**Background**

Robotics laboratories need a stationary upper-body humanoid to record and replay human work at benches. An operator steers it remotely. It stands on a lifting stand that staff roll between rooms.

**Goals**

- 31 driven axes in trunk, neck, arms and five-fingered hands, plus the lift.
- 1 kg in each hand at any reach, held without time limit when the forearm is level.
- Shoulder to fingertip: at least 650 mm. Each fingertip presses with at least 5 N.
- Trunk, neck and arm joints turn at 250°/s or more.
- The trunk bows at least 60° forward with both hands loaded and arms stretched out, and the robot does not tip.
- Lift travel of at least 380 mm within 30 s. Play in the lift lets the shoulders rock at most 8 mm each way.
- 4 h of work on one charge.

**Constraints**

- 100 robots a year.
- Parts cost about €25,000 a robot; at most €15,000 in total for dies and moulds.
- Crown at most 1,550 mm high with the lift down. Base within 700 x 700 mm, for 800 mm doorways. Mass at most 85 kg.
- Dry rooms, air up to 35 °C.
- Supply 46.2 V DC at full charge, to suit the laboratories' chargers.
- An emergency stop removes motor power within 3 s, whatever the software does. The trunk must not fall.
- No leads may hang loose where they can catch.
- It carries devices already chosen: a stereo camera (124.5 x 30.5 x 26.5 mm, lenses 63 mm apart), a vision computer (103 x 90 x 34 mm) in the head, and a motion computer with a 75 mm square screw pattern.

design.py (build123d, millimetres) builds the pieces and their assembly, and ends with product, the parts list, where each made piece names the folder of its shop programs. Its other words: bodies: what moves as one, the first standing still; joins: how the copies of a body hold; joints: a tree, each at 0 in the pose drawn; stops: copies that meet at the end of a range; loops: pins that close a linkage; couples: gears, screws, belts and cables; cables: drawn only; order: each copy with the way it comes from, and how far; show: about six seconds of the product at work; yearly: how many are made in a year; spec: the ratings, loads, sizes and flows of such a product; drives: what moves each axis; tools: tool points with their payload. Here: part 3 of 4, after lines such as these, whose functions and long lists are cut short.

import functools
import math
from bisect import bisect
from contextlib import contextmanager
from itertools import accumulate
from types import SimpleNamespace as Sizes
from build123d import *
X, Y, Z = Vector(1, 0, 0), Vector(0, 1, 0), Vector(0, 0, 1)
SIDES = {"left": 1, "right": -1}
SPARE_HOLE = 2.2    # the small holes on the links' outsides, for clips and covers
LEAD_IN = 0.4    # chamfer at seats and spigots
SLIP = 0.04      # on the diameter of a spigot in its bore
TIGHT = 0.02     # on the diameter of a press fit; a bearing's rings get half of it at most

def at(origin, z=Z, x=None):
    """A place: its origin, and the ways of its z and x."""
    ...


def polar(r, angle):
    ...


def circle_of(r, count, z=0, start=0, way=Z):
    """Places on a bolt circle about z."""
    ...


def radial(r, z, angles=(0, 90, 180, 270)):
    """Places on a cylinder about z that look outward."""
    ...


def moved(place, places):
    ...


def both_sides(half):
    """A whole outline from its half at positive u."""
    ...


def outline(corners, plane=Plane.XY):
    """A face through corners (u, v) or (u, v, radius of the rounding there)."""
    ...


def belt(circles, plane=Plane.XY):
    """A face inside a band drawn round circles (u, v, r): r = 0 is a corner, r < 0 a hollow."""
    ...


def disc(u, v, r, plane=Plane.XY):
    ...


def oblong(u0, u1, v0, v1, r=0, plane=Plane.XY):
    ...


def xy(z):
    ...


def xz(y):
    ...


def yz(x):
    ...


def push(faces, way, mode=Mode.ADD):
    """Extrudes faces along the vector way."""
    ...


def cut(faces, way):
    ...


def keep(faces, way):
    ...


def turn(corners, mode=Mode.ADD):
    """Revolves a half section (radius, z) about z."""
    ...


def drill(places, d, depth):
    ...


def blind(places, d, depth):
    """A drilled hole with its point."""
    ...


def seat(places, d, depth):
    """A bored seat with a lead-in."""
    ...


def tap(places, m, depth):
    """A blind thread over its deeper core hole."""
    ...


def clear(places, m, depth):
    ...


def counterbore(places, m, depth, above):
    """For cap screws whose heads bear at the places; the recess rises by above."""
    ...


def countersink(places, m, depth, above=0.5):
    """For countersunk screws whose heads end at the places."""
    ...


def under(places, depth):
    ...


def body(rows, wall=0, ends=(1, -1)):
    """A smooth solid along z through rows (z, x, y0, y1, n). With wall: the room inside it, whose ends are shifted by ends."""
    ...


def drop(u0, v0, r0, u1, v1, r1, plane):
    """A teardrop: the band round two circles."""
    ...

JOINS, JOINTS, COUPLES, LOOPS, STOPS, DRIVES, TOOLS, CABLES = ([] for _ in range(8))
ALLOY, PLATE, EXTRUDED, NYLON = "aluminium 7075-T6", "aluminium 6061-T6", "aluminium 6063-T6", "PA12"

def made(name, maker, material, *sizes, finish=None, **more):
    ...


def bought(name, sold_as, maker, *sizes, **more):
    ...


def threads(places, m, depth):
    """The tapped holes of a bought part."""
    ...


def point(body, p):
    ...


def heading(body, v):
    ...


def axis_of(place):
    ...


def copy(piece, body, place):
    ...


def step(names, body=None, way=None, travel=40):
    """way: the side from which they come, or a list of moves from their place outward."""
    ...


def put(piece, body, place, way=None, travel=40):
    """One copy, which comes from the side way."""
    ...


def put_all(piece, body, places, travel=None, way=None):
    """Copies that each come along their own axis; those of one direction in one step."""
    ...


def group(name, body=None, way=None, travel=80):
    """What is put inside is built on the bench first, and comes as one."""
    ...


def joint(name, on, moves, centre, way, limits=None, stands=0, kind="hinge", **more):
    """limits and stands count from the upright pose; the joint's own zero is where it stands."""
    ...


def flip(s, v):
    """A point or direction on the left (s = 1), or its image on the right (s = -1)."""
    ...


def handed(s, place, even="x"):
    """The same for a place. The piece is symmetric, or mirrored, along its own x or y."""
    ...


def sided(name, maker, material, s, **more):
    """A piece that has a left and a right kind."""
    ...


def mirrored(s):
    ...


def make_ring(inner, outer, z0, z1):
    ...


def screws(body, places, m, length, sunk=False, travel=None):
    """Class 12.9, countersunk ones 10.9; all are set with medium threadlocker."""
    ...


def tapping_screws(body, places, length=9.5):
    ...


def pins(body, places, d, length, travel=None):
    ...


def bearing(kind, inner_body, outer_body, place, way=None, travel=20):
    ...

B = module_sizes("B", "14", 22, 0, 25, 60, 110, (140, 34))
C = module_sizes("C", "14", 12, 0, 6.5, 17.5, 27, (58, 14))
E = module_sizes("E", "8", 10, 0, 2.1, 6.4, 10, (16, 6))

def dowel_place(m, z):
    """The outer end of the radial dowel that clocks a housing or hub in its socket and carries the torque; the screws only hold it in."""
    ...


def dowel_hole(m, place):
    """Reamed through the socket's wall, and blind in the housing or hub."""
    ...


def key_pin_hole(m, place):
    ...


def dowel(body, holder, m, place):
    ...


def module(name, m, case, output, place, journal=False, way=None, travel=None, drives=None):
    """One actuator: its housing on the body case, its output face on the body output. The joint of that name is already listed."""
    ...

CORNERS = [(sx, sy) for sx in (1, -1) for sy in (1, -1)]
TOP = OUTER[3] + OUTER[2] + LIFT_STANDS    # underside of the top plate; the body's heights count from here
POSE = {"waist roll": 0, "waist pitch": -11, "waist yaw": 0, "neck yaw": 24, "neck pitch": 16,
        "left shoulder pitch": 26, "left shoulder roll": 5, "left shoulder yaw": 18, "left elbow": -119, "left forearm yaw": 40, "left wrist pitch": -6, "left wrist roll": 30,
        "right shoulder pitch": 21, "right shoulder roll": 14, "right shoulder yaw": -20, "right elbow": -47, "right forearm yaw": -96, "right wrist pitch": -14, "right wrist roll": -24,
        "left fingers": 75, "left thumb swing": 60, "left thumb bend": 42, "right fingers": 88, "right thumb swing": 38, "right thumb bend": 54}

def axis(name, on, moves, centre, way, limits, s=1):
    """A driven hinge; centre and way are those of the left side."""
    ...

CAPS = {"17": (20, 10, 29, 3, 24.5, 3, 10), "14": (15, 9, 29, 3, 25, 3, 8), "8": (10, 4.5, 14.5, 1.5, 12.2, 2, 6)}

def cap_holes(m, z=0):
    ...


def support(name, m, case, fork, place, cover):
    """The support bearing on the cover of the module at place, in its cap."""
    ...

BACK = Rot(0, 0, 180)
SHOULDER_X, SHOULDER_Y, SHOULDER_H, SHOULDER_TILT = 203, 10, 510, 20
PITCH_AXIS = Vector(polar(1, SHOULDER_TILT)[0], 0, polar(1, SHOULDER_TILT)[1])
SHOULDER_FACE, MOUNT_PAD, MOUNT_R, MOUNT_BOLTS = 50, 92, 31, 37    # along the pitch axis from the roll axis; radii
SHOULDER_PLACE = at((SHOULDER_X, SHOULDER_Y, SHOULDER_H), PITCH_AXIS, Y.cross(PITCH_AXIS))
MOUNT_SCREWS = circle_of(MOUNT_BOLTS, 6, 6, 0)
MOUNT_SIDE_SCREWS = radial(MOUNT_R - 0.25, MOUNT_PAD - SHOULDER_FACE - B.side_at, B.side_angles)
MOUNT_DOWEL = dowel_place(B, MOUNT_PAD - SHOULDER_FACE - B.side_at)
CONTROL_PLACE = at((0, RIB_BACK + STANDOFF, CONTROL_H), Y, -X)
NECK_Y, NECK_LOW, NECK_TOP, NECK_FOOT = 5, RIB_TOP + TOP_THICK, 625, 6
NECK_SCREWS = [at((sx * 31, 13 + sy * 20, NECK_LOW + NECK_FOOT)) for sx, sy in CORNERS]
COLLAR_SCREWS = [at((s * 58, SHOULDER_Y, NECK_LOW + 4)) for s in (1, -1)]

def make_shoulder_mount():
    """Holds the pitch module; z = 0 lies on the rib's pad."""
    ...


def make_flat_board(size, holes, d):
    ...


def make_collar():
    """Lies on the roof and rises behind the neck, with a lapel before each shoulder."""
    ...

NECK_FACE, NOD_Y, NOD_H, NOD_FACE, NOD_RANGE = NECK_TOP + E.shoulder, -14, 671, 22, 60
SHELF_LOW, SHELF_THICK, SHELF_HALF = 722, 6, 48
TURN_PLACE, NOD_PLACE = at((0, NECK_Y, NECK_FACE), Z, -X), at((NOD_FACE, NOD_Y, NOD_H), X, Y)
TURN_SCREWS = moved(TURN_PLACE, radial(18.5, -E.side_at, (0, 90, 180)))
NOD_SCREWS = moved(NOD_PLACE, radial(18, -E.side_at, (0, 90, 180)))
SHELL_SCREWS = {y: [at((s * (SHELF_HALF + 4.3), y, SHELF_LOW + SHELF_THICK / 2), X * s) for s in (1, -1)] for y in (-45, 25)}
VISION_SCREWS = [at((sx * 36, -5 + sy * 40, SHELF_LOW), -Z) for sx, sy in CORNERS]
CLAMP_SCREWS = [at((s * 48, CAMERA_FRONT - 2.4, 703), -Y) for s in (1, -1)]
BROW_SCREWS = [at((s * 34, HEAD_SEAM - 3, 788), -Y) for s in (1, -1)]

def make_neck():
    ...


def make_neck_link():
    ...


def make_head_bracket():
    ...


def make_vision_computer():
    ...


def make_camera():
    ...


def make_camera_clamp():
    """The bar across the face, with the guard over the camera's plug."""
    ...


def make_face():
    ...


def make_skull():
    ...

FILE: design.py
def head():
    top = Pos(0, 0, TOP)
    axis("neck yaw", "torso", "neck link", (0, NECK_Y, TOP + NECK_FACE), Z, (-60, 60))
    axis("neck pitch", "neck link", "head", (0, NOD_Y, TOP + NOD_H), X, (-NOD_RANGE, NOD_RANGE))
    put(made("Neck", make_neck, NYLON), "torso", top, Z)
    screws("torso", moved(top, NECK_SCREWS), 4, 12)
    put(made("Collar", make_collar, NYLON), "torso", top, Z, 120)
    screws("torso", moved(top, COLLAR_SCREWS), 3, 10)
    module("neck yaw", E, "torso", "neck link", top * TURN_PLACE, False, Z)
    screws("torso", moved(top, TURN_SCREWS), E.side_m, 6)
    put(made("Neck link", make_neck_link, ALLOY, finish="black anodised aluminium"), "neck link", top, Z)
    screws("neck link", moved(top * TURN_PLACE * Pos(0, 0, 2.5), E.out_holes), E.out_m, 10)
    cover = module("neck pitch", E, "neck link", "head", top * NOD_PLACE, True, X)
    screws("neck link", moved(top, NOD_SCREWS), E.side_m, 6, sunk=True)
    with group("head bracket", "head", Z):
        put(made("Head bracket", make_head_bracket, ALLOY, finish="black anodised aluminium"), "head", top)
        put(bought("Vision computer", "vision computer 103x90x34, 100 TOPS, 16 GB, 19 V 25 W", make_vision_computer, grams=220, material="aluminium 6061-T6", finish="black paint",
                   threads=threads(under(VISION_SCREWS, SHELF_THICK), 3, 7)), "head", top, Z)
        screws("head", moved(top, VISION_SCREWS), 3, 12)
    screws("head", moved(top * NOD_PLACE * Pos(0, 0, 4.5), E.out_holes), E.out_m, 12, sunk=True)
    support("neck pitch", E, "neck link", "head", top * NOD_PLACE, cover)
    put(made("Skull", make_skull, NYLON), "head", top, Y, 100)
    screws("head", moved(top, SHELL_SCREWS[25]), 3, 10)
    put(made("Face", make_face, NYLON), "head", top, -Y, 100)
    screws("head", moved(top, SHELL_SCREWS[-45]), 3, 10)
    tapping_screws("head", moved(top, BROW_SCREWS))
    put(bought("Stereo camera", "stereo depth camera 124.5x30.5x26.5, 63 mm baseline, USB 5 V 2 W", make_camera, grams=63, material="aluminium 6061-T6", finish="dark grey paint"), "head", top, -Y)
    put(made("Camera clamp", make_camera_clamp, NYLON), "head", top, -Y, 60)
    tapping_screws("head", moved(top, CLAMP_SCREWS))


# ---------------------------------------------------------------- arms

ARM_OUT, YAW_DROP, ELBOW_DROP, ELBOW_AHEAD, TWIST_DROP, FOREARM = 34, 54, 263, 8, 87, 275
HUB, SLEEVE, BARREL, ROLL_FACE, EAR = 9, 30, 34, 32, 7
BARREL_FRONT, NECK_ROOT, TUBE_END, SPIGOT, FORK_GAP = -39.5, 36, 62, 23, 31
CROOK = 38    # slope of the face that makes room for the bent forearm
HUB_SCREWS = moved(Pos(0, 0, 5), C.out_holes)
ROLL_IN_HOUSING = at((0, ROLL_FACE, 0), Y, X)
ROLL_IN_BRACKET = at((0, ROLL_FACE, 0), Y, Y.cross(PITCH_AXIS))
OPEN_SIDE = (0, 180, 225, 315)    # the screws of a sleeve that is solid on one side
BARREL_SCREWS, BARREL_DOWEL = moved(ROLL_IN_HOUSING, radial(BARREL, -B.side_at, OPEN_SIDE)), ROLL_IN_HOUSING * dowel_place(B, -B.side_at)
NECK_SIDE_SCREWS, NECK_DOWEL = radial(SLEEVE, HUB / 2 - SHOULDER_FACE, C.side_angles), dowel_place(C, HUB / 2 - SHOULDER_FACE)
BRACKET_SIDE_SCREWS, BRACKET_DOWEL = moved(Pos(ARM_OUT, 0, 0), radial(32, HUB / 2 - YAW_DROP, (0, 225, 315))), Pos(ARM_OUT, 0, 0) * dowel_place(C, HUB / 2 - YAW_DROP)
BRACKET_BACK_SCREW = at((ARM_OUT, ROLL_FACE + EAR, HUB / 2 - YAW_DROP), Y)
SHOULDER_LEAD, LEAD_HOLE, LEAD_COVER_LUGS = Vector(40, 0, -30), 9, [(37, -11), (37, 11)]    # where the lead comes back through the bracket
LEAD_COVER = at((0, ROLL_FACE + EAR, 0), Y, SHOULDER_LEAD.normalized())
LEAD_COVER_SCREWS = [Pos(*p, 3) for p in LEAD_COVER_LUGS]
GUARD_SCREW = at((ARM_OUT + 18, 28, HUB + 6 - YAW_DROP))
TUBE_TOP = ELBOW_DROP - YAW_DROP    # the yaw face above the elbow
TUBE_TOP_SCREWS, TUBE_DOWEL = radial(SLEEVE, TUBE_TOP - C.side_at, C.side_angles), dowel_place(C, TUBE_TOP - C.side_at)
TUBE_LOW_SCREWS = radial(25.5, TUBE_END + 7, (30, 90, 150, 210, 270, 330))
ELBOW_PLACE, TWIST_PLACE = at((-FORK_GAP, 0, 0), -X, Y), at((0, ELBOW_AHEAD, -TWIST_DROP), -Z, -Y)
ELBOW_SCREWS, ELBOW_DOWEL = moved(ELBOW_PLACE, radial(SLEEVE, -C.side_at, OPEN_SIDE)), ELBOW_PLACE * dowel_place(C, -C.side_at)
TWIST_SCREWS, TWIST_DOWEL = moved(TWIST_PLACE, radial(SLEEVE, -C.side_at, C.side_angles)), TWIST_PLACE * dowel_place(C, -C.side_at)
LEAD_ROOM = 3.7    # between the forearm module's cover and the elbow's sleeve
ELBOW_GUARD_SCREW = at((7, ELBOW_AHEAD + SLEEVE + 3, -28.5), Y)
# the forearm counts up from the wrist's centre
TWIST_Z, WRIST_MOTOR_Z, CRANK, CRANK_FACE, CORE_X, CORE_Y, CROTCH = FOREARM - TWIST_DROP, 110, 15, 15.5, 19.5, 22, 35
CHEEK_IN, CHEEK_X, CHEEK_TOP, LINK_X, WRIST_FACE = 22.7, 28, 88, 19.85, -24
CROSS_JOURNAL = (CHEEK_IN - 0.4, CHEEK_IN + E.wide - 0.6)
LINK_PIN = 4
WRIST_LINK = (WRIST_MOTOR_Z, 4, 3, 2.5, LINK_PIN + 0.05)    # length, eye, waist, thickness, hole
WRIST_MOTOR = at((CRANK_FACE, 0, WRIST_MOTOR_Z), X, Y)
WRIST_MOTOR_SCREWS = moved(WRIST_MOTOR, radial(CORE_Y, -E.side_at, (0, 180)))
ROLL_MOTOR = at((0, WRIST_FACE, 0), -Y, X)

CROSS_SCREWS = moved(ROLL_MOTOR, radial(18, -E.side_at, (90, 270)))
FOREARM_FACE = Pos(0, -ELBOW_AHEAD, FOREARM) * TWIST_PLACE
SOCKET_SCREWS, SOCKET_DOWEL = moved(FOREARM_FACE, radial(31, HUB / 2, C.side_angles)), FOREARM_FACE * dowel_place(C, HUB / 2)
JUNCTION_PLACE, JUNCTION_BOARD, JUNCTION_HOLES = at((0, -CORE_Y, 156.5), -Y, X), (38, 26), [(s * 16.2, 0) for s in (1, -1)]
JUNCTION_PLUGS = {"supply": (0, 6), "wrist motor": (-7.5, -6.5), "wrist roll": (0, -6.5), "hand": (7.5, -6.5)}    # on its back, in the frame's window
CHEEK_SCREWS = [at((CHEEK_X, 0, z), X) for z in (42, 56, 83)]
SLEEVE_HIGH, SLEEVE_LOW = 137, 82
SLEEVE_SCREWS = [at((x, -CORE_Y - 3, z), -Y) for x, z in ((0, SLEEVE_HIGH), (25.3, SLEEVE_LOW), (-25.3, SLEEVE_LOW))]
FOREARM_ROWS = ((49, 33.5, -28, 28, 4), (80, 35.5, -31, 31, 3.8), (120, 37.5, -34, 34, 3.4), (155, 38.5, -36, 36, 3), (180, 37.5, -36.5, 36.5, 2.6), (199, 36, -36, 36, 2.3))


def make_hub():
    """Bolted on a module's output, it gives the next link the same socket as the module's body."""
    r, c = C.body - SLIP / 2, LEAD_IN
    with BuildPart() as hub:
        turn([(6, -3), (C.pilot - SLIP / 2 - c, -3), (C.pilot - SLIP / 2, -3 + c), (C.pilot - SLIP / 2, 0), (r, 0), (r, HUB - c), (r - c, HUB), (13, HUB), (6, 2)])
        counterbore(HUB_SCREWS, C.out_m, 5, 4)
        tap(radial(C.body, HUB / 2, C.side_angles), C.side_m, 7)
        dowel_hole(C, dowel_place(C, HUB / 2))
    return hub.part


def make_output_cap(through, dished=True):
    """The ring with eight screws. The long kind passes an ear and centres it on the output; the short kind closes the shoulder, and its dish is milled."""
    r, c = CAPS["14"][0] - SLIP / 2, LEAD_IN
    long = [(r, -EAR), (C.pilot - SLIP / 2, -EAR), (C.pilot - SLIP / 2, c - EAR - 2.5), (C.pilot - SLIP / 2 - c, -EAR - 2.5), (5, -EAR - 2.5), (5, -EAR), (12.5, -EAR), (12.5, 2), (13.5, 3)]
    with BuildPart() as cap:
        turn([(28.2, 3), (29, 2.2), (29, 0), (r, 0), *(long if through else [(r, c - 4), (r - c, -4), (0, -4), (0, 3)])])
        if dished and not through:
            drill([Pos(0, 0, 3)], 26, 4)
        countersink(moved(Pos(0, 0, 3), C.out_holes), C.out_m, 3)
        drill(circle_of(25.5, 8, 3), SPARE_HOLE, 3)
    return cap.part


def make_shoulder_housing():
    """z runs outward along the pitch axis, y backward along the roll axis."""
    back = ROLL_FACE - B.shoulder
    front = at((0, BARREL_FRONT, 0), -Y, X)
    with BuildPart() as housing:
        push(belt([(0, 0, BARREL), (-SLEEVE, -NECK_ROOT, 0), (SLEEVE, -NECK_ROOT, 0)], xz(BARREL_FRONT)), Y * (back - BARREL_FRONT))
        chamfer(housing.faces().sort_by(Axis.Y)[0].edges(), 2.5)
        push(disc(0, 0, SLEEVE, xy(-NECK_ROOT)), Z * (NECK_ROOT - SHOULDER_FACE))
        seat([at((0, 0, -SHOULDER_FACE), -Z)], 2 * C.body, HUB)
        seat([ROLL_IN_HOUSING * Pos(0, 0, -B.shoulder)], 2 * B.body, back - BARREL_FRONT - 4)
        drill([at((0, back, -29.5), Y)], 8.5, back - BARREL_FRONT - 4)    # cable way
        drill([at((0, 0, HUB - SHOULDER_FACE), -Z)], 10, 16)
        drill([front], 2 * CAPS["14"][0], 4)
        drill(moved(front, C.out_holes), C.out_m, 4)
        countersink(BARREL_SCREWS, B.side_m, 8)
        countersink(NECK_SIDE_SCREWS, C.side_m, 4)
        dowel_hole(B, BARREL_DOWEL)
        dowel_hole(C, NECK_DOWEL)
    return housing.part


def make_shoulder_bracket(s):
    """From the roll output to the yaw hub; the origin is on the roll axis."""
    roof, back = HUB + 3 - YAW_DROP, ROLL_FACE + EAR
    with BuildPart() as bracket:
        push(belt([(ARM_OUT, 0, 32), (ARM_OUT + 26, back, 0), (ARM_OUT - 32, back, 0)], xy(-YAW_DROP)), Z * (HUB + 3))
        push(belt([(0, 0, 30), (ARM_OUT - 32, roof, 0), (ARM_OUT + 26, roof, 0)], xz(ROLL_FACE)), Y * EAR)
        seat([at((ARM_OUT, 0, -YAW_DROP), -Z)], 2 * C.body, HUB)
        drill([at((ARM_OUT + 4, 6, roof))], 12, 3)
        drill([at((0, back, 0), Y)], 2 * CAPS["14"][0], EAR)
        clear(moved(ROLL_IN_BRACKET * Pos(0, 0, EAR), B.out_holes), B.out_m, EAR)
        drill([LEAD_COVER * Pos(SHOULDER_LEAD.length, 0)], LEAD_HOLE, EAR)
        drill([LEAD_COVER * Pos(*p) for p in LEAD_COVER_LUGS], 3, EAR)
        countersink([*BRACKET_SIDE_SCREWS, BRACKET_BACK_SCREW], C.side_m, 14)
        dowel_hole(C, BRACKET_DOWEL)
        cut(outline([(0, roof - 12.4), (6.4, roof - 3), (11.6, roof + 3), (0, roof + 3)], xz(-40)), Y * 58)    # room for the shoulder with the arm drawn in
        drill(under([GUARD_SCREW], 3), 3, 12)
        mirrored(s)
    return bracket.part


def make_shoulder_guard(s):
    roof = HUB + 3 - YAW_DROP
    with BuildPart() as guard:
        push(outline([(ARM_OUT - 4, roof), (ARM_OUT + 27, roof, 3), (ARM_OUT + 24, roof + 28, 18), (ARM_OUT + 2.5, roof + 46, 3), (ARM_OUT + 2, roof + 20, 20)], xz(-8)), Y * (ROLL_FACE + 7.7))
        keep(outline([(-8, roof), (ROLL_FACE, roof), (ROLL_FACE, roof + 46), (17, roof + 39, 18), (-8, roof + 12, 8)], yz(0)), X * 80)
        cut(outline([(ARM_OUT, roof), (ARM_OUT + 12, roof), (ARM_OUT + 12, roof + 18, 3), (ARM_OUT + 3.5, roof + 18, 3)], xz(-1)), Y * 35)
        cut([drop(10, roof + 12, 4, 18, roof + 20, 3, yz(ARM_OUT + 20))], X * 10)
        counterbore([GUARD_SCREW], 3, 3, 40)
        mirrored(s)
    return guard.part


def make_lead_cover():
    """Hides the lead behind the shoulder"""
    end = SHOULDER_LEAD.length
    with BuildPart() as cover:
        push(drop(0, 0, 16, end, 0, 8.5, Plane.XY), Z * 11)
        fillet(cover.faces().sort_by(Axis.Z)[-1].edges(), 3)
        push(belt([(*p, 5) for p in LEAD_COVER_LUGS]), Z * 4)
        cut(disc(0, 0, CAPS["14"][2] + 0.4), Z * 3.3)
        cut(drop(0, 0, 5.5, end, 0, 5.5, Plane.XY), Z * 8.5)
        counterbore(LEAD_COVER_SCREWS, 3, 3, 10)
    return cover.part


def make_upper_arm():
    """Heights count from the elbow."""
    top, c = TUBE_TOP - C.shoulder, LEAD_IN
    with BuildPart() as tube:
        turn([(C.body + c, top), (29, top), (29, top - 5), (SLEEVE, top - 6), (SLEEVE, top - 62), (29.6, top - 66), (26, top - 88), (25.5, top - 95), (25.5, TUBE_END),
              (SPIGOT + c, TUBE_END), (SPIGOT, TUBE_END + c), (SPIGOT, top - 88), (C.body, top - 62), (C.body, top - c)])
        countersink(TUBE_TOP_SCREWS + TUBE_LOW_SCREWS, C.side_m, 4)
        dowel_hole(C, TUBE_DOWEL)
        drill(radial(SLEEVE, TUBE_TOP - C.side_at - 19, range(0, 360, 45)), SPARE_HOLE, 4)
    return tube.part


def make_elbow_fork():
    """The origin is on the elbow's axis; both ears take either cap."""
    out, roof, y = FORK_GAP + EAR, 34, ELBOW_AHEAD
    with BuildPart() as fork:
        push(belt([(0, 0, 31), (y + 25.5, 46, 0), (y + 25.5, TUBE_END, 0), (y - 25.5, TUBE_END, 0), (y - 25.5, 56, 0)], yz(-out)), X * 2 * out)
        keep(outline(both_sides([(out, -40), (out, 36, 12), (25.5, 52, 10), (25.5, TUBE_END)]), xz(-50)), Y * 100)
        cut(outline([(-FORK_GAP, -40), (FORK_GAP, -40), (FORK_GAP, roof), (-FORK_GAP, roof)], xz(-50)), Y * 100)
        keep(oblong(-50, 50, -50, 50, 0, xy(-40)), Z * (40 + TUBE_END - 10))
        push(disc(0, y, 25.5, xy(TUBE_END - 10)), Z * 10)
        cut(outline([(-40, 30), (7, 30), (7 - 32 * math.tan(math.radians(CROOK)), 62), (-40, 62)], yz(-FORK_GAP)), X * 2 * FORK_GAP)
        push(disc(0, y, SPIGOT - SLIP / 2, xy(TUBE_END)), Z * 13)
        drill([at((0, y + 4, TUBE_END + 13))], 22, TUBE_END + 13 - roof)
        cut(drop(-22, y + 8, 8.5, 22, y + 8, 8.5, xy(roof)), Z * 6)    # cable way
        tap(moved(Pos(0, y, 0), under(TUBE_LOW_SCREWS, 25.5 - SPIGOT)), C.side_m, 5)
        for s in (1, -1):
            face = at((s * out, 0, 0), X * s, Y)
            seat([face], 2 * CAPS["14"][0], EAR)
            clear(moved(face, C.out_holes), C.out_m, EAR)
            drill(moved(face, cap_holes(C)), 3, EAR)
    return fork.part


def make_elbow_housing(s):
    """A sleeve for the elbow module over a socket for the forearm's."""
    y, low, top = ELBOW_AHEAD, C.shoulder - TWIST_DROP, -33
    with BuildPart() as housing:
        push(belt([(0, 0, SLEEVE), (y - SLEEVE - 4.5, -27, -4), (y - SLEEVE - 0.5, top, 0), (y + SLEEVE, top, 0), (y + SLEEVE - 6, -20, 6)], yz(C.shoulder - FORK_GAP)), X * 28)
        push(disc(0, y, SLEEVE, xy(low)), Z * (top - low))
        seat([ELBOW_PLACE * Pos(0, 0, -C.shoulder)], 2 * C.body, 28)
        seat([TWIST_PLACE * Pos(0, 0, -C.shoulder)], 2 * C.body, C.length - C.shoulder + LEAD_ROOM)    # the leads pass over the cover
        countersink(ELBOW_SCREWS + TWIST_SCREWS, C.side_m, 5, 4.4)
        tap(under([ELBOW_GUARD_SCREW], 3), 3, 6)
        drill([ELBOW_PLACE * p for dz in (-5, 5) for p in radial(SLEEVE + 2, dz - C.side_at, (145, 160))], 3.4, 6)
        dowel_hole(C, ELBOW_DOWEL)
        dowel_hole(C, TWIST_DOWEL)
        mirrored(s)
    return housing.part


def make_elbow_guard(s):
    y = ELBOW_AHEAD + SLEEVE
    with BuildPart() as guard:
        push(outline([(y, -20), (y + 7, -23, 4), (y + 8, -64, 6), (y + 2.5, -73), (y + 2.5, -63), (y, -60)], yz(-10)), X * 34)
        keep(oblong(-10, 24, -73, -20, 7, xz(y)), Y * 10)
        cut([drop(x, -42, 3, x, -60, 4, xz(y + 5)) for x in (0, 14)], Y * 5)
        drill([at((0, y, C.side_at - TWIST_DROP), -Y)], 8, 1)
        counterbore([ELBOW_GUARD_SCREW], 3, 3, 8)
        mirrored(s)
    return guard.part


def make_forearm_frame():
    floor, motor = TWIST_Z - HUB - 4, WRIST_MOTOR * Pos(0, 0, -E.shoulder)
    with BuildPart() as core:
        push(oblong(-CORE_X, CORE_X, -CORE_Y, CORE_Y, 0, xy(CROTCH)), Z * (floor - CROTCH))
        push(disc(0, 0, 31, xy(floor)), Z * (HUB + 4))
        cut(oblong(-30, 30, WRIST_MOTOR_Z - 21, WRIST_MOTOR_Z + 21, 0, yz(motor.position.X)), X * 30)
        cut([oblong(-13, 13, 143, 170, 4.5, xz(-30)), oblong(-7.5, 7.5, 60, 79, 3.5, xz(-30))], Y * 60)
        cut([oblong(-15, 15, 141, 171, 6.5, yz(-30)), oblong(-15, 15, 61, 78, 6.5, yz(-30))], X * 60)
        seat([at((0, 0, TWIST_Z))], 2 * C.body, HUB)
        seat([motor], 2 * E.body, motor.position.X + CORE_X)
        drill([at((0, 0, floor + 4))], 14, 8)
        drill([at((0, 0, CROTCH), -Z)], 9, 27)
        drill([at((x, sy * CORE_Y, z), Y * sy) for x in (-12, -6, 0, 6, 12) for z in (40, 45, 50) for sy in (1, -1)], 3.4, 2)
        blind([at((sx * 11.5, sy * CORE_Y, z), Y * sy) for sx, sy in CORNERS for z in (64, 76)], SPARE_HOLE, 4)
        countersink(SOCKET_SCREWS, C.side_m, 5)
        dowel_hole(C, SOCKET_DOWEL)
        key_pin_hole(E, WRIST_MOTOR)
        tap([JUNCTION_PLACE * Pos(*p) for p in JUNCTION_HOLES], 2, 5.2)
        countersink(WRIST_MOTOR_SCREWS, E.side_m, 8)
        tap(under(CHEEK_SCREWS + moved(BACK, CHEEK_SCREWS), CHEEK_X - CORE_X), 3, 6)
        tap(under([SLEEVE_SCREWS[0], BACK * SLEEVE_SCREWS[0]], 3), 2.5, 7)
    return core.part


def make_wrist_cheek():
    with BuildPart() as cheek:
        push(belt([(0, 0, 16), (CORE_Y, 30, 0), (CORE_Y, CHEEK_TOP, 0), (-CORE_Y, CHEEK_TOP, 0), (-CORE_Y, 30, 0)], yz(CORE_X)), X * (CHEEK_X - CORE_X))
        cut([oblong(-30, 30, -20, CROTCH, 0, yz(CORE_X)), *(oblong(*sorted((s * 4.7, s * 18.7)), 0, 100, 0, yz(CORE_X)) for s in (1, -1))], X * (CHEEK_IN - CORE_X))
        cut([drop(s * 11, 26, 2.2, s * 12.5, 66, 3.5, yz(CHEEK_X - 1.5)) for s in (1, -1)], X * 2)
        seat([at((CHEEK_IN, 0, 0), -X)], 2 * E.fit, E.wide - 0.4)
        drill([at((CHEEK_X, 0, 0), X)], 13, 1)
        countersink(CHEEK_SCREWS, 3, CHEEK_X - CORE_X)
        tap(under([SLEEVE_SCREWS[1], handed(-1, BACK * SLEEVE_SCREWS[1])], 3), 2.5, 6)
    return cheek.part


def make_wrist_cross(to_grind=0):
    front, back, (start, end) = WRIST_FACE + E.shoulder, 19, CROSS_JOURNAL
    with BuildPart() as cross:
        push(oblong(-CORE_X, CORE_X, -18, 18, 12, xz(front)), Y * (back - front))
        for s in (1, -1):
            push(disc(0, 0, E.collar, yz(s * CORE_X)), X * s * (start - CORE_X))
            push(disc(0, 0, E.shaft + to_grind, yz(s * CORE_X)), X * s * (end - CORE_X))
            drill([at((s * CORE_X, CRANK, 0), X * s)], LINK_PIN, 5)
        seat([ROLL_MOTOR * Pos(0, 0, -E.shoulder)], 2 * E.body, back - front)
        countersink(CROSS_SCREWS, E.side_m, 4)
        key_pin_hole(E, ROLL_MOTOR)
    return cross.part


def make_wrist_crank():
    with BuildPart() as crank:
        push(belt([(0, 0, 15.2), (CRANK, 0, 4.5)]), Z * 4)
        push(disc(0, 0, E.pilot - SLIP / 2), -Z * 2)
        countersink(moved(Pos(0, 0, 4), E.out_holes), E.out_m, 4)
        drill([at((CRANK, 0, 4))], LINK_PIN, 4)
        drill([at((0, 0, 4))], 3.6, 6)
    return crank.part


def make_link(length, eye, waist, thick, hole):
    with BuildPart() as link:
        push([disc(0, 0, eye), disc(length, 0, eye), oblong(0, length, -waist, waist)], Z * thick)
        fillet([e for e in link.edges().filter_by(Axis.Z) if abs(abs(e.center().Y) - waist) < 0.01], eye)
        drill([at((x, 0, thick)) for x in (0, length)], hole, thick)
    return link.part


def make_forearm_cover():
    """The front half; the back half is the same."""
    front = xz(-50)
    with BuildPart() as cover:
        add(body(FOREARM_ROWS))
        add(body(FOREARM_ROWS, 2.5, (-2, 2)), mode=Mode.SUBTRACT)
        push(drop(0, 107, 9, 0, 148, 14, xz(-29)), -Y * 5)
        push(disc(0, SLEEVE_HIGH, 5, xz(-CORE_Y)), -Y * 9)
        push([drop(s * 25.3, SLEEVE_LOW, 4.6, s * 28, SLEEVE_LOW, 4, xz(-CORE_Y)) for s in (1, -1)], -Y * 4.5)
        keep(oblong(-50, 50, 40, 210, 0, xz(-0.15)), -Y * 50)
        cut(oblong(-CHEEK_X - 0.3, CHEEK_X + 0.3, -CORE_Y, 0, 0, xy(40)), Z * (CHEEK_TOP - 39.5))
        cut([outline(both_sides([(27, 40), (26, 90, 24)]), front), outline(both_sides([(31, 210), (22, 173, 20)]), front)], Y * 36)
        cut(drop(0, 107, 7, 0, 130, 9.5, front), Y * 18)
        cut(disc(0, 153, 11.5, front) - disc(0, 153, 8.5, front), Y * 18)
        for s in (1, -1):
            cut([drop(s * 26, 166, 3, s * 27.5, 142, 5.5, front), disc(s * 25, 101, 5.5, front), drop(s * 31, 124, 3, s * 33, 116, 4, front)], Y * 36)
            cut(drop(0, 172, 8, 0, 132, 6, yz(s * 28)), X * s * 15)
        counterbore(SLEEVE_SCREWS, 2.5, 3, 15)
    return cover.part


def hub_on(body, place):
    put(made("Output hub", make_hub, ALLOY), body, place, axis_of(place), 15)
    screws(body, moved(place, HUB_SCREWS), C.out_m, 16)


def output_cap(body, place):
    """place: on the output face."""
    face = place * Pos(0, 0, EAR)
    put(made("Output cap", make_output_cap, ALLOY, True), body, face, axis_of(place), 15)
    screws(body, moved(face * Pos(0, 0, 3), C.out_holes), C.out_m, 22, sunk=True)


SHOULDER = Pos(SHOULDER_X, SHOULDER_Y, TOP + SHOULDER_H)
ELBOW = SHOULDER * Pos(ARM_OUT, -ELBOW_AHEAD, -ELBOW_DROP)
WRIST = ELBOW * Pos(0, ELBOW_AHEAD, -FOREARM)


def arm(side):
    s, named = SIDES[side], lambda *names: [f"{side} {n}" for n in names]
    shoulder, bracket, upper, elbow, forearm, cross, hand, crank, link = named("shoulder", "shoulder bracket", "upper arm", "elbow housing", "forearm", "wrist cross", "hand", "wrist crank", "wrist link")
    pitch, roll, yaw, bend, twist, nod, wave, turns, swings = named("shoulder pitch", "shoulder roll", "shoulder yaw", "elbow", "forearm yaw", "wrist pitch", "wrist roll", "wrist motor", "wrist link pin")
    here, heres = lambda place, even="x": handed(s, place, even), lambda base, places: [handed(s, base * p) for p in places]
    tilted, tube, out = Pos(0, 0, TOP) * SHOULDER_PLACE, ELBOW * Pos(0, ELBOW_AHEAD, 0), X * s
    axis(pitch, "torso", shoulder, SHOULDER.position, PITCH_AXIS, (-207, 117), s)
    axis(roll, shoulder, bracket, SHOULDER.position, -Y, (-36, 160), s)
    axis(yaw, bracket, upper, (tube * Pos(0, 0, TUBE_TOP)).position, Z, (-148, 148), s)
    axis(bend, upper, elbow, ELBOW.position, X, (-143, 12), s)
    axis(twist, elbow, forearm, (WRIST * Pos(0, 0, TWIST_Z)).position, Z, (-153, 153), s)
    axis(nod, forearm, cross, WRIST.position, X, (-55, 55), s)
    axis(wave, cross, hand, WRIST.position, Y, (-55, 55), s)
    upper_pin, lower_pin = (flip(s, (WRIST * Pos(LINK_X, CRANK, z)).position) for z in (WRIST_MOTOR_Z, 0))
    joint(turns, forearm, crank, flip(s, (WRIST * WRIST_MOTOR).position), X, stands=POSE[nod])
    joint(swings, crank, link, upper_pin, X, stands=-POSE[nod])
    LOOPS.append({"between": [link, cross], "at": point(cross, lower_pin), "axis": heading(cross, X)})
    pad = tilted * Pos(0, 0, -MOUNT_PAD)
    with group(side + " shoulder mount", "torso", flip(s, PITCH_AXIS), 40):
        mount = put(made("Shoulder mount", make_shoulder_mount, ALLOY), "torso", here(pad))
        module(pitch, B, "torso", shoulder, here(tilted * Pos(0, 0, -SHOULDER_FACE)), False, flip(s, PITCH_AXIS))
        dowel("torso", mount, B, here(pad * MOUNT_DOWEL))
        screws("torso", heres(pad, MOUNT_SIDE_SCREWS), B.side_m, 8, sunk=True)
    screws("torso", heres(pad, MOUNT_SCREWS), 4, 14)
    hub_on(shoulder, here(tilted * Pos(0, 0, -SHOULDER_FACE)))
    # The arm is built outward, so that each lead is plugged in before its module goes into the socket
    with group(side + " shoulder", shoulder, flip(s, PITCH_AXIS), 15):
        barrel = put(made("Shoulder housing", make_shoulder_housing, ALLOY), shoulder, here(tilted))
        front = tilted * at((0, BARREL_FRONT, 0), -Y, X)
        put(made("Shoulder cap", make_output_cap, ALLOY, False), shoulder, here(front), -Y)
        screws(shoulder, heres(front * Pos(0, 0, 3), C.out_holes), C.out_m, 6, sunk=True)
    dowel(shoulder, barrel, C, here(tilted * NECK_DOWEL))
    screws(shoulder, heres(tilted, NECK_SIDE_SCREWS), C.side_m, 8, sunk=True)
    module(roll, B, shoulder, bracket, here(tilted * ROLL_IN_HOUSING), False, Y)
    dowel(shoulder, barrel, B, here(tilted * BARREL_DOWEL))
    screws(shoulder, heres(tilted, BARREL_SCREWS), B.side_m, 12, sunk=True)
    yaw_face = here(tube * Pos(0, 0, TUBE_TOP))
    with group(side + " arm", bracket, Y, 15):
        module(yaw, C, upper, bracket, yaw_face)
        hub_on(bracket, yaw_face)
        corner = put(sided("Shoulder bracket", make_shoulder_bracket, ALLOY, s), bracket, here(SHOULDER), Z)
        dowel(bracket, corner, C, here(SHOULDER * BRACKET_DOWEL))
        screws(bracket, heres(SHOULDER, BRACKET_SIDE_SCREWS), C.side_m, 10, sunk=True)
        screws(bracket, heres(SHOULDER, [BRACKET_BACK_SCREW]), C.side_m, 16, sunk=True)
        put(sided("Shoulder guard", make_shoulder_guard, NYLON, s), bracket, here(SHOULDER), Z)
        screws(bracket, heres(SHOULDER, [GUARD_SCREW]), 3, 10)
    output_cap(bracket, here(SHOULDER * ROLL_IN_BRACKET))
    bush = bought("Trunk bush", f"rubber cable bush {LEAD_HOLE}x{EAR}", make_ring, LEAD_HOLE / 2 - 0.8, LEAD_HOLE / 2 + 0.1, -EAR, 0, material="rubber CR", finish="black rubber")
    JOINS.append([put(bush, bracket, here(SHOULDER * LEAD_COVER * Pos(SHOULDER_LEAD.length, 0)), Y, 10), corner, "press"])
    put(made("Lead cover", make_lead_cover, NYLON), bracket, here(SHOULDER * LEAD_COVER, "y"), Y, 15)
    screws(bracket, heres(SHOULDER * LEAD_COVER, LEAD_COVER_SCREWS), 3, 8)
    with group(side + " lower arm", upper, -Z, 40):
        sleeve = put(sided("Elbow housing", make_elbow_housing, ALLOY, s), elbow, here(ELBOW))
        module(twist, C, elbow, forearm, here(ELBOW * TWIST_PLACE), False, -Z)
        dowel(elbow, sleeve, C, here(ELBOW * TWIST_DOWEL))
        screws(elbow, heres(ELBOW, TWIST_SCREWS), C.side_m, 8, sunk=True)
        cover = module(bend, C, elbow, upper, here(ELBOW * ELBOW_PLACE), True, -out)
        dowel(elbow, sleeve, C, here(ELBOW * ELBOW_DOWEL))
        screws(elbow, heres(ELBOW, ELBOW_SCREWS), C.side_m, 8, sunk=True)
        put(sided("Elbow guard", make_elbow_guard, NYLON, s), elbow, here(ELBOW), Y)
        screws(elbow, heres(ELBOW, [ELBOW_GUARD_SCREW]), 3, 8)
        put(made("Elbow fork", make_elbow_fork, ALLOY), upper, here(ELBOW), Z, 80)
        output_cap(upper, here(ELBOW * ELBOW_PLACE))
        support(bend, C, elbow, upper, here(ELBOW * ELBOW_PLACE), cover)
        hub_on(forearm, here(ELBOW * TWIST_PLACE))
        with group(side + " forearm", forearm, -Z, 15):
            core = put(made("Forearm frame", make_forearm_frame, ALLOY), forearm, here(WRIST, "y"))
            motor = here(WRIST * WRIST_MOTOR)
            module(turns, E, forearm, crank, motor, False, out, drives=nod)
            screws(forearm, heres(WRIST, WRIST_MOTOR_SCREWS), E.side_m, 10, sunk=True)
            lever = put(made("Wrist crank", make_wrist_crank, ALLOY), crank, here(WRIST * WRIST_MOTOR, "y"), out)
            screws(crank, heres(WRIST * WRIST_MOTOR * Pos(0, 0, 4), E.out_holes), E.out_m, 12, sunk=True)
            JOINS.append([*pins(crank, [here(WRIST * WRIST_MOTOR * Pos(CRANK, 0, 0.7))], LINK_PIN, 6), lever, "press"])
            with group(side + " wrist", forearm, -Z, 20):
                joiner = put(made("Wrist cross", make_wrist_cross, ALLOY), cross, here(WRIST))
                JOINS.append([*pins(cross, [here(WRIST * at((CORE_X - 3.3, CRANK, 0), X))], LINK_PIN, 6), joiner, "press"])
                cover = module(wave, E, cross, hand, here(WRIST * ROLL_MOTOR), True, -Y)
                screws(cross, heres(WRIST, CROSS_SCREWS), E.side_m, 6, sunk=True)
                with group(side + " hand", hand, -Z, 40):
                    build_hand(side)
                screws(hand, heres(WRIST * ROLL_MOTOR * Pos(0, 0, 4.5), E.out_holes), E.out_m, 12, sunk=True)
                support(wave, E, cross, hand, here(WRIST * ROLL_MOTOR), cover)
            put(made("Wrist link", make_link, "stainless steel 304", *WRIST_LINK, finish="steel"), link, here(WRIST * at((LINK_X, CRANK, 0), X, Z), "y"), out, 10)
            for k, place in enumerate((here(WRIST, "y"), here(WRIST * BACK, "y"))):
                with group(f"{side} cheek {k + 1}", forearm, out * (-1) ** k, 15):
                    cheek = put(made("Wrist cheek", make_wrist_cheek, ALLOY), forearm, place)
                    inner, outer = bearing(E.bearing, cross, forearm, place * at((CROSS_JOURNAL[0], 0, 0), X), out * -(-1) ** k)
                JOINS.extend([[outer, cheek, "press"], [inner, joiner, "press"]])
                screws(forearm, moved(place, CHEEK_SCREWS), 3, 14, sunk=True)
        dowel(forearm, core, C, here(WRIST * SOCKET_DOWEL))
        screws(forearm, heres(WRIST, SOCKET_SCREWS), C.side_m, 10, sunk=True)
        junction = here(WRIST, "y") * JUNCTION_PLACE
        put(made("Junction board", make_flat_board, "FR4", JUNCTION_BOARD, JUNCTION_HOLES, 2.2, finish="green plastic"), forearm, junction, axis_of(junction), 20)
        screws(forearm, [junction * Pos(*p, 1.6) for p in JUNCTION_HOLES], 2, 6)
        for place, way in ((WRIST, -Y), (WRIST * BACK, Y)):
            put(made("Forearm cover", make_forearm_cover, NYLON), forearm, here(place), way)
            screws(forearm, heres(place, SLEEVE_SCREWS), 2.5, 8)
        pipe = put(made("Upper arm", make_upper_arm, ALLOY), upper, here(tube), Z, 20)
        screws(upper, heres(tube, TUBE_LOW_SCREWS), C.side_m, 6, sunk=True)
    dowel(upper, pipe, C, here(tube * TUBE_DOWEL))
    screws(upper, heres(tube, TUBE_TOP_SCREWS), C.side_m, 8, sunk=True)


# ---------------------------------------------------------------- hands, about the wrist's centre: x to the back of the hand, thumb at -y

PALM_IN, PALM_OUT, PALM_TOP, PALM_LOW, PALM_HALF = 2, 15, -35, -96.5, 43
KNUCKLE, FINGER_PITCH, FINGER_HALF, PHALANX, FINGER_RANGE = Vector(8.5, 0, -111), 20.5, 8, 38, 89
FINGERS = {"index": -1.5 * FINGER_PITCH, "middle": -0.5 * FINGER_PITCH, "ring": 0.5 * FINGER_PITCH, "little": 1.5 * FINGER_PITCH}
LEVER, ANCHOR, TIP_PIN = Vector(*polar(8, 45)), Vector(*polar(5.5, 145)), Vector(*polar(6.5, 36))    # pins, as (x, z) from their pivots
SERVO_FLOOR = 8.3
LINK_LENGTH = (Vector(0, -PHALANX) + TIP_PIN - ANCHOR).length
FINGER_LINK = (LINK_LENGTH, 2.2, 1.4, 1.5, 2.05)    # length, eye, waist, thickness, hole
SERVO_HALF, SERVO_WIDE, SERVO_NOSE = 5.5, 6, 8    # the nose is the case's end above the rod's eye, drawn in
# each servo rocks on a pin through its tail, so that its rod takes no side load
SERVO = Sizes(name="long", case=52, stroke=12, newtons=150, tail=Pos(-3, 0, 63))
SHORT_SERVO = Sizes(name="short", case=30, stroke=6, newtons=90, tail=Pos(0, 0, 35))
SWING, SWING_LEVER, SWING_Z, THUMB_LUGS = Vector(-10.5, -35, -39), 7, -9, 19
THUMB_PIVOT, THUMB_LEVER, THUMB_LIMITS, SWING_LIMITS = Vector(-42, 0, -44), 9.5, (26, 62), (5, 90)
SWING_TAIL = 9    # half the length of the swing servo's tail pin
SWING_HALF, BEND_HALF = ((high - low) / 2 for low, high in (SWING_LIMITS, THUMB_LIMITS))
THUMB = Pos(*SWING) * Rot(0, 0, 90 - SWING_LIMITS[0])    # the thumb is drawn straight out from the palm and swung from there
HAND_BOARD, HAND_BOARD_TOP, HAND_HOLES, BOARD_GAP = (58, 24), -66, [(-18, 1), (18, 1)], 1
HAND_BOARD_PLACE = at((PALM_IN - BOARD_GAP, 0, HAND_BOARD_TOP - HAND_BOARD[1] / 2), -X, -Y)
HAND_PLUGS = {"supply": 21, "swing": -13, "bend": -21}    # along the board's upper edge
FINGER_LEADS, FINGER_LEAD_Z, LEAD_WAY = (-26.5, -9, 9, 26.5), -84, 16
BACK_COVER_SCREWS = [at((PALM_OUT + 3, y, z), X) for y, z in ((-FINGER_PITCH, -52), (FINGER_PITCH, -52), (0, -93))]
PALM_COVER_SCREWS = [at((PALM_IN - 3, y, z), -X) for y, z in ((-39.5, -88), (39.5, -88))]


def finger_servo(y):
    """The place of the rod's eye with the finger open; the rod pushes along -z."""
    return Pos(KNUCKLE + Vector(LEVER.X, y, LEVER.Y))


def swing_servo():
    return at(SWING + Vector(*polar(SWING_LEVER, SWING_HALF), SWING_Z), Y, -X)


def bend_servo():
    """In the thumb's own frame, which points to -x."""
    along, aside = Vector(-1, 0, -1).normalized(), Vector(-1, 0, 1).normalized()
    arm, reach = polar(THUMB_LEVER, BEND_HALF)
    return at(THUMB_PIVOT + aside * arm - along * reach, -along, -aside)


def across(place, length):
    """The start of a pin of that length, along y through the place."""
    return place * at((0, -length / 2, 0), Y)


def pin_hole(place, d, length):
    drill([place * at((0, length / 2, 0), Y)], d, length)


def make_servo(m):
    """z = 0 is the rod's eye, drawn in."""
    top = SERVO_NOSE + m.case
    with BuildPart() as case:
        push(oblong(-SERVO_HALF, SERVO_HALF, -SERVO_WIDE, SERVO_WIDE, 2, xy(SERVO_NOSE)), Z * m.case)
        turn([(0, SERVO_NOSE), (1.8, SERVO_NOSE), (1.8, SERVO_NOSE + 3), (3.05, SERVO_NOSE + 3), (3.05, SERVO_NOSE + 7 + m.stroke), (0, SERVO_NOSE + 7 + m.stroke)], Mode.SUBTRACT)
        if m is SERVO:
            push(belt([(m.tail.position.X, m.tail.position.Z, 2.4), (-5, top - 1, 0), (2, top - 1, 0)], xz(-SERVO_WIDE)), Y * 2 * SERVO_WIDE)
        pin_hole(m.tail, 2.05, 2 * SERVO_WIDE)
    return case.part


def make_servo_rod(m):
    piston = SERVO_NOSE + 3 + m.stroke
    with BuildPart() as rod:
        turn([(0, 1.5), (1.75, 1.5), (1.75, piston), (3, piston), (3, piston + 4), (0, piston + 4)])
        push(disc(0, 0, 2.2, xz(-1.9)), Y * 3.8)
        pin_hole(Pos(), 2.05, 4)
    return rod.part


def make_knurled_pin(d, length):
    """It slides in until its knurl bites. The knurl stands 0.15 proud and sinks into the hole's wall; it is drawn as a band"""
    r, knurl = (d - TIGHT) / 2, d / 2 + TIGHT
    with BuildPart() as pin:
        turn([(0, 0), (r - 0.3, 0), (r, 0.3), (r, length - 2.8), (knurl, length - 2.5), (knurl, length), (0, length)])
    return pin.part


def hinge_pin(body, holder, place, d, length):
    pin = bought(f"Knurled pin {d}x{length}", f"hardened stainless hinge pin {d}x{length}, one end knurled", make_knurled_pin, d, length, material="stainless steel 420", finish="steel")
    JOINS.append([*put_all(pin, body, [place], length + 4), holder, "press"])


def palm_pins():
    """Through all four fingers: the knuckles, the links' anchors and the servos' tails."""
    return (3, Pos(KNUCKLE)), (2, Pos(KNUCKLE + Vector(ANCHOR.X, 0, ANCHOR.Y))), (2, finger_servo(0) * SERVO.tail)

def make_palm(s):
    gap = FINGER_HALF + 0.25
    rear, (tx, ty, tz) = WRIST_FACE + E.length + 1 + E.wide, (swing_servo() * SERVO.tail).position
    with BuildPart() as palm:
        push(belt([(PALM_OUT, PALM_TOP, 0), (PALM_IN, PALM_TOP, 0), (PALM_IN - 6.5, -97, -6.5), (KNUCKLE.X, KNUCKLE.Z, 8), (PALM_OUT + 6.5, -97, -6.5)], xz(-PALM_HALF)), Y * 2 * PALM_HALF)
        keep(outline(both_sides([(PALM_HALF, -125), (PALM_HALF, PALM_TOP, 8)]), yz(0)), X * 20)
        cut([oblong(y - gap, y + gap, -130, PALM_LOW, 3.2, yz(0)) for y in FINGERS.values()], X * 20)
        push([belt([(0, 0, 14.5), (PALM_IN, PALM_TOP, 0), (PALM_OUT, PALM_TOP, 0)], xz(y)) for y in (WRIST_FACE - 4.5, rear)], Y * 4.5)
        push([oblong(SWING.Y - 4.5, SWING.Y + 3, z - 3.5, z, 0, yz(PALM_IN)) for z in (SWING.Z, SWING.Z - THUMB_LUGS)], X * (SWING.X - 4.5 - PALM_IN))
        push([oblong(ty - 3.5, ty + 3.5, *sorted((tz + k * (SERVO_WIDE + 0.2), tz + k * SWING_TAIL)), 0, yz(PALM_IN)) for k in (1, -1)], X * (tx - 3 - PALM_IN))
        cut([oblong(y - 6.2, y + 6.2, -110, -36.8, 2.1, yz(SERVO_FLOOR)) for y in FINGERS.values()], X * 8)
        cut([drop(y, PALM_TOP, 2.2, y, -60, 2.2, yz(PALM_IN)) for y in (-LEAD_WAY, LEAD_WAY)], X * 2.5)    # cable ways
        cut([drop(y, FINGER_LEAD_Z - 2.5, 3.1, y, FINGER_LEAD_Z + 2.5, 3.1, yz(PALM_IN)) for y in FINGER_LEADS], X * 8)
        countersink(moved(ROLL_MOTOR * Pos(0, 0, 4.5), E.out_holes), E.out_m, 4.5)
        drill([ROLL_MOTOR * Pos(0, 0, 4.5)], 4.2, 4.5)
        face = at((0, rear + 4.5, 0), Y)
        seat([face], 2 * CAPS["8"][0], 4.5)
        drill(moved(face, cap_holes(E)), 2, 4.5)
        for d, place in palm_pins():
            pin_hole(place, d, 2 * PALM_HALF)
        pin_hole(swing_servo() * SERVO.tail, 2, 2 * SWING_TAIL)
        drill([at((SWING.X, SWING.Y, SWING.Z))], 3, THUMB_LUGS + 4)
        drill(under(BACK_COVER_SCREWS + PALM_COVER_SCREWS, 3) + [HAND_BOARD_PLACE * Pos(*p, -BOARD_GAP) for p in HAND_HOLES], 2, PALM_OUT - PALM_IN)
        mirrored(s)
    return palm.part


def make_hand_back(s):
    rows = ((-107, 40, -21, 21, 4.6), (-98, 43.5, -26, 26, 5.2), (-75, 44, -28.5, 28.5, 4.2), (-52, 43, -28, 28, 3.6), (-36, 40, -25, 25, 3.4))
    quarter, outside = Rot(0, 0, 90), yz(40)
    with BuildPart() as cover:
        add(quarter * body(rows))
        keep(oblong(-50, 50, -110, -30, 0, yz(PALM_OUT)), X * 20)
        cut([oblong(y - 6.6, y + 6.6, -120, -37.5, 1, yz(PALM_OUT)) for y in FINGERS.values()], X * 6.9)
        cut(oblong(-50, 50, -120, -97, 0, yz(PALM_OUT)), X * 7)
        cut([drop(y, -56, 3, y * 1.08, -74, 4, outside) for y in (-10, 10)], -X * 13.5)
        cut([drop(y, -86, 3, y * 1.05, -98, 2.5, outside) for y in (-25, -10, 10, 25)], -X * 15)
        counterbore(BACK_COVER_SCREWS, 2, 3, 15)
        mirrored(s)
    return cover.part


def make_palm_cover(s):
    side = [(-43, -97, 4), (43, -97, 4), (43, -36, 8), (-21, -36, 4), (-21, -63, 1), (-43, -64, 12)]
    with BuildPart() as cover:
        push(outline(side, yz(PALM_IN)), -X * 14.6)
        fillet(cover.faces().sort_by(Axis.X)[0].edges(), 3.5)
        cut([oblong(-30, 37.5, -57.5, -38.5, 1, yz(PALM_IN)), oblong(-18.5, 30, -70, -50, 2, yz(PALM_IN)), oblong(-30, 30, -91, -65.5, 1, yz(PALM_IN))], -X * 13.2)
        counterbore(PALM_COVER_SCREWS, 2, 3, 12)
        mirrored(s)
    return cover.part


def make_phalanx():
    """About the knuckle, pointing down; a slot along its middle takes the link, the fingertip's tongue and the servo's rod."""
    side, inside = xz(-FINGER_HALF), xz(-4.2)
    with BuildPart() as bone:
        push([belt([(0, 0, 3.9), (-4.5, -14, 3), (0, -PHALANX, 7.5), (4.5, -14, 3)], side), drop(0, -6, 3, LEVER.X, LEVER.Y, 3, side)], Y * 2 * FINGER_HALF)
        chamfer([e for f in bone.faces().filter_by(Axis.Y) for e in f.edges() if e.center().Z < -15], 1.2)
        cut(outline([(-12, 14), (-12, -13), (-6.3, -13), (-6.3, -26), (-12, -26), (-12, -50), (14, -50), (14, -27.5), (6.6, -27.5), (6.6, -11), (14, -11), (14, 14)], inside), Y * 8.4)
        cut(belt([(*polar(5.6, 185), 1.5), (*polar(5.5, 236), 1.4), (-10, -8, 1), (-10, 0, 1)], side), Y * 2 * FINGER_HALF)
        pin_hole(Pos(LEVER.X, 0, LEVER.Y), 2, 2 * FINGER_HALF)
        drill([at((0, FINGER_HALF, 0), Y)], 3.3, 2 * FINGER_HALF)
        drill([at((0, FINGER_HALF, -PHALANX), Y)], 3, 2 * FINGER_HALF)
    return bone.part


def make_fingertip():
    rows = ((-46, 2.5, -25.5, -21, 2), (-44, 5, -27.5, -17.5, 2.1), (-38, 6.8, -25, -11, 2.3), (-28, 7.6, -17.5, -2.5, 2.5), (-18, 8, -11.5, 4, 2.7), (-9.2, 8, -7.8, 7.6, 3))
    with BuildPart() as tip:
        add(Rot(0, 0, -90) * body(rows))
        push(belt([(0, 0, 6), (-5.5, -11, 0), (5.5, -11, 0), (TIP_PIN.X, TIP_PIN.Y, 2.6)], xz(-3.9)), Y * 7.8)
        cut(oblong(-10, 12, -8.5, 12, 0, xz(-1)), Y * 2)
        drill([at((0, 4, 0), Y)], 3.3, 8)
        drill([at((TIP_PIN.X, 4, TIP_PIN.Y), Y)], 2, 8)
    return tip.part


def make_thumb_base(s):
    """About the swing axis, pointing to -x; z = 0 is the top of the upper lug."""
    low, middle, servo = -THUMB_LUGS + 0.25, -SWING_HALF, bend_servo()
    px, _, pz = THUMB_PIVOT
    with BuildPart() as base:
        push(belt([(-19, -7, 11), (-46, -36, 11), (px, pz, 8.5), (-24, -36, 8), (-9, -16, 6)], xz(-10)), Y * 20)
        fillet(base.edges().filter_by(lambda e: abs(abs(e.center().Y) - 10) < 0.01), 2.5)
        cut([disc(0, 0, 7.4, xy(-3.75))], Z * 12)
        cut([disc(0, 0, 7.4, xy(low))], -Z * 5)
        push(belt([(-8, 0, 5), (*polar(SWING_LEVER, middle), 2.9), (0, 0, 4.4)], xy(-3.75)), Z * 2 * (SWING_Z + 3.75))
        push(belt([(-8, 0, 5), (0, 0, 4.2)], xy(-3.75)), Z * (low + 3.75))
        cut(outline([(0, 0), *(polar(16, middle + a) for a in (-100, -50, 0, 50, 100))], xy(SWING_Z - 2.15)) - disc(0, 0, 3.1, xy(SWING_Z - 2.15)), Z * 4.3)
        drill([at((*polar(SWING_LEVER, middle), 0))], 2, 15)
        cut(servo * oblong(-SERVO_HALF - 0.7, SERVO_HALF + 0.3, -6.3, 6.3, 0, xy(-25)), axis_of(servo) * (25.3 + SERVO_NOSE + SHORT_SERVO.case))
        cut(belt([(px, pz, 13), (px + 12, pz - 8, 7), (px - 8, pz - 8, 6)], xz(-6.3)), Y * 12.6)
        cut([drop(-22, -12, 3.5, -33, -24, 2.5, xz(y)) for y in (-10, 9)] + [drop(-20, -26, 2.5, -26, -33, 3, xz(y)) for y in (-10, 9)], Y)
        drill([at((0, 0, 0))], 3.3, 22)
        drill([servo * Pos(0, 0, SERVO_NOSE + SHORT_SERVO.case + 16)], 2.5, 16)
        drill([at((px, 10, pz), Y)], 3, 20)
        pin_hole(servo * SHORT_SERVO.tail, 2, 20)
        mirrored(s)
    return base.part


def make_thumb_tip():
    rows = ((-54, 4, -3, 5, 2), (-51, 7.5, -7, 8.5, 2.1), (-42, 9.5, -10.5, 10.5, 2.4), (-28, 9.5, -10.5, 10.5, 2.8), (-14, 8.5, -8.5, 8.5, 3.4))
    x, z = polar(THUMB_LEVER, 135 - BEND_HALF)
    with BuildPart() as tip:
        add(Rot(0, 0, -90) * body(rows))
        push(belt([(x, z, 2.9), (-6, -16, 0), (6, -16, 0), (0, 0, 5.5)], xz(-6)), Y * 12)
        cut(oblong(-14, 14, 3.5, 16, 0, xz(-2.2)), Y * 4.4)
        cut(oblong(-14, -4, -3, 16, 0, xz(-2.2)), Y * 4.4)
        pin_hole(Pos(x, 0, z), 2, 12)
        drill([at((0, 6, 0), Y)], 3.3, 12)
    return tip.part


def curl(bend):
    """The angles of fingertip and link for a bend at the knuckle, by bisection on the link's length."""
    turned = lambda v, a: v.rotate(Axis.Z, -a)
    span = lambda a: turned(Vector(0, -PHALANX) + turned(TIP_PIN, a), bend) - ANCHOR
    low, high = -5, 110
    for _ in range(40):
        middle = (low + high) / 2
        low, high = (middle, high) if span(middle).length < LINK_LENGTH else (low, middle)
    slope = lambda v: math.degrees(math.atan2(v.Y, v.X))
    return low, (slope(Vector(0, -PHALANX) + TIP_PIN - ANCHOR) - slope(span(low)) + 180) % 360 - 180


def build_hand(side):
    s, hand = SIDES[side], side + " hand"
    here, spot = lambda place, even="x": handed(s, WRIST * place, even), lambda p: flip(s, (WRIST * Pos(*Vector(p))).position)
    out, knuckles = X * s, Y * s
    palm = put(sided("Palm", make_palm, ALLOY, s), hand, here(Pos()))

    def servo(name, m, frame, lever, holder, place, pivot, angle, pin):
        """A linear servo between the body frame and the lever of the joint name, which stands at angle."""
        case, rod, eye = name + " servo case", name + " rod", here(place, "y")
        sold = f"micro linear servo, stroke {m.stroke} mm, {m.newtons} N, 8 V, coreless motor with planetary stage, lead screw and position sensor"
        centre, tail = (place.inverse() * Pos(pivot)).position, m.tail.position
        span = centre - centre.rotate(Axis.Y, -math.copysign(angle, centre.X)) - tail
        out_by, hinge = math.sqrt(span.length ** 2 - tail.X ** 2) - tail.Z, axis_of(across(eye, 0))
        rocked = math.degrees(math.atan2(-tail.X, tail.Z + out_by) - math.atan2(span.X, -span.Z))
        joint(name + " servo tail", frame, case, (eye * m.tail).position, hinge, stands=rocked)
        joint(name + " servo", case, rod, eye.position, -axis_of(eye), stands=out_by, kind="slide")
        pair = step([copy(bought(f"Servo {m.name}", sold, make_servo, m, grams=round(m.case * 0.36), material="aluminium 6061-T6", finish="black paint"), case, eye),
                     copy(bought(f"Servo rod {m.name}", sold, make_servo_rod, m, material="stainless steel 304", finish="steel"), rod, eye)], case, axis_of(eye), 25)
        hinge_pin(lever, holder, across(eye, pin), 2, pin)
        LOOPS.append({"between": [lever, rod], "at": point(rod, eye.position), "axis": heading(rod, hinge)})
        peak = m.newtons * abs(centre.X) / 1000    # at the ends of the stroke, where the lever's arm is least
        DRIVES.append({"joint": name, "by": pair, "rated": round(peak / 2, 2), "peak": round(peak, 2), "speed": 100})

    base, tip, swing, flex = (f"{side} thumb{n}" for n in ("", " tip", " swing", " bend"))
    pivot, hinge = (THUMB * Pos(*THUMB_PIVOT)).position, axis_of(THUMB * at((0, 0, 0), -Y))
    # thumb and index finger share their room, and the control keeps them apart
    opened = lambda limits: [v - limits[0] for v in limits]
    joint(swing, hand, base, spot(SWING), -Z * s, opened(SWING_LIMITS), POSE[swing] - SWING_LIMITS[0])
    joint(flex, base, tip, spot(pivot), (hinge.X, s * hinge.Y, 0), opened(THUMB_LIMITS), POSE[flex] - THUMB_LIMITS[0])
    with group(side + " thumb", hand, -out, 40):
        root = put(sided("Thumb base", make_thumb_base, NYLON, s), base, here(THUMB))
        with group(side + " thumb tip", base, flip(s, -axis_of(THUMB * bend_servo())), 50):
            end = put(made("Thumb tip", make_thumb_tip, NYLON), tip, here(THUMB * Pos(*THUMB_PIVOT), "y"))
            servo(flex, SHORT_SERVO, base, tip, end, THUMB * bend_servo(), pivot, POSE[flex] - THUMB_LIMITS[0], 12)
        for d, place in ((3, THUMB * Pos(*THUMB_PIVOT)), (2, THUMB * bend_servo() * SHORT_SERVO.tail)):
            hinge_pin(base, root, here(across(place, 20)), d, 20)
        servo(swing, SERVO, hand, base, root, swing_servo(), SWING + Z * SWING_Z, POSE[swing] - SWING_LIMITS[0], 10)
    hinge_pin(hand, palm, here(at((swing_servo() * SERVO.tail).position - Z * SWING_TAIL)), 2, 2 * SWING_TAIL)
    JOINS.append([*pins(hand, [here(at(SWING - Z * 22))], 3, 22), palm, "press"])
    spacer = bought("Spacer 2x1", "nylon spacer 4x2.2x1", make_ring, 1.1, 2, -BOARD_GAP, 0, material="PA6", finish="white plastic")
    put_all(spacer, hand, [here(HAND_BOARD_PLACE * Pos(*p)) for p in HAND_HOLES], 10)
    put(made("Hand board", make_flat_board, "FR4", HAND_BOARD, HAND_HOLES, 2.2, finish="green plastic"), hand, here(HAND_BOARD_PLACE), -out)
    screws(hand, [here(HAND_BOARD_PLACE * Pos(*p, 1.6)) for p in HAND_HOLES], 2, 8)
    put(sided("Palm cover", make_palm_cover, NYLON, s), hand, here(Pos()), [-out * 7, Y * 100])
    screws(hand, [here(p) for p in PALM_COVER_SCREWS], 2, 8)
    bend = POSE[side + " fingers"]
    tip_angle, link_angle = curl(bend)
    for finger, y in FINGERS.items():
        name, root = f"{side} {finger}", KNUCKLE + Y * y
        bone, tip, link = name + " phalanx", name + " tip", name + " link"
        middle, anchor = root - Z * PHALANX, root + Vector(ANCHOR.X, 0, ANCHOR.Y)
        pin = middle + Vector(TIP_PIN.X, 0, TIP_PIN.Y)
        joint(name + " finger", hand, bone, spot(root), knuckles, (0, FINGER_RANGE), bend)
        joint(name + " tip curl", bone, tip, spot(middle), knuckles, stands=tip_angle)
        joint(name + " link pin", hand, link, spot(anchor), knuckles, stands=link_angle)
        LOOPS.append({"between": [link, tip], "at": point(tip, spot(pin)), "axis": heading(tip, Y)})
        with group(name + " finger", hand, -Z, 130):
            phalanx = put(made("Phalanx", make_phalanx, NYLON), bone, here(Pos(*root), "y"))
            with group(name + " tip", link, flip(s, pin - anchor), 70):
                end = put(made("Fingertip", make_fingertip, NYLON), tip, here(Pos(*middle), "y"))
                put(made("Finger link", make_link, "stainless steel 304", *FINGER_LINK, finish="steel"), link, here(at(anchor - Y * 0.75, Y, (pin - anchor).normalized()), "y"), Z, 15)
                hinge_pin(tip, end, here(at(pin - Y * 4, Y)), 2, 8)
            hinge_pin(bone, phalanx, here(at(middle - Y * FINGER_HALF, Y)), 3, 2 * FINGER_HALF)
            servo(name + " finger", SERVO, hand, bone, phalanx, finger_servo(y), root, bend, 2 * FINGER_HALF)
    for d, place in palm_pins():
        hinge_pin(hand, palm, here(across(place, 2 * PALM_HALF)), d, 2 * PALM_HALF)
    put(sided("Hand back", make_hand_back, NYLON, s), hand, here(Pos()), out, 20)
    screws(hand, [here(p) for p in BACK_COVER_SCREWS], 2, 8)
    TOOLS.append({"on": palm, "at": point(hand, spot((-25, 0, -90))), "payload_kg": 1})


# ---------------------------------------------------------------- wiring
# The leads run from module to module, with a plug at each end and no splices. Where one passes a wire tube,
# it is threaded with its contacts crimped on, and they are then pushed into their housing.

# Thicknesses; the widths are given with them
CHAIN = 1.5      # 5 wide: 2 x 0.5 mm2 for 6.5 A, and a CAN pair
TAIL = 1         # 4 wide: 4 x 0.14 mm2 for 1 A; also the leads of servos, switches and lamp
RISER = 1.4      # 8 wide: lift motor 2 x 0.5 mm2, charging 2 x 0.35 mm2, Hall encoder 4 x 0.08 mm2
PAIR = 1.5       # 3 wide: 2 x 0.5 mm2
TWIN = 3.5       # 7 wide: 2 x 4 mm2
ETHERNET = 3.8   # round, four pairs
USB = 2.2        # 7 wide: the camera's lead
# plugs on the control board, as x and height
PLUGS = {"battery": (55, 347), "left arm": (46, 373), "right arm": (-46, 373), "computer": (-10, 373), "head": (-57, 361), "neck yaw": (-58, 349), "neck pitch": (-58, 338),
         "waist": (14, 324), "column": (-3, 324), "lamp": (26, 322), "stop": (-21, 322), "power": (-33, 322)}
BEHIND_PLUGS = 86


def high(*points):
    return [Vector(p) + Z * TOP for p in points]


def from_plug(name, y=BEHIND_PLUGS):
    x, h = PLUGS[name]
    return high((x, CONTROL_PLACE.position.Y + 1.6, h), (x, y, h))
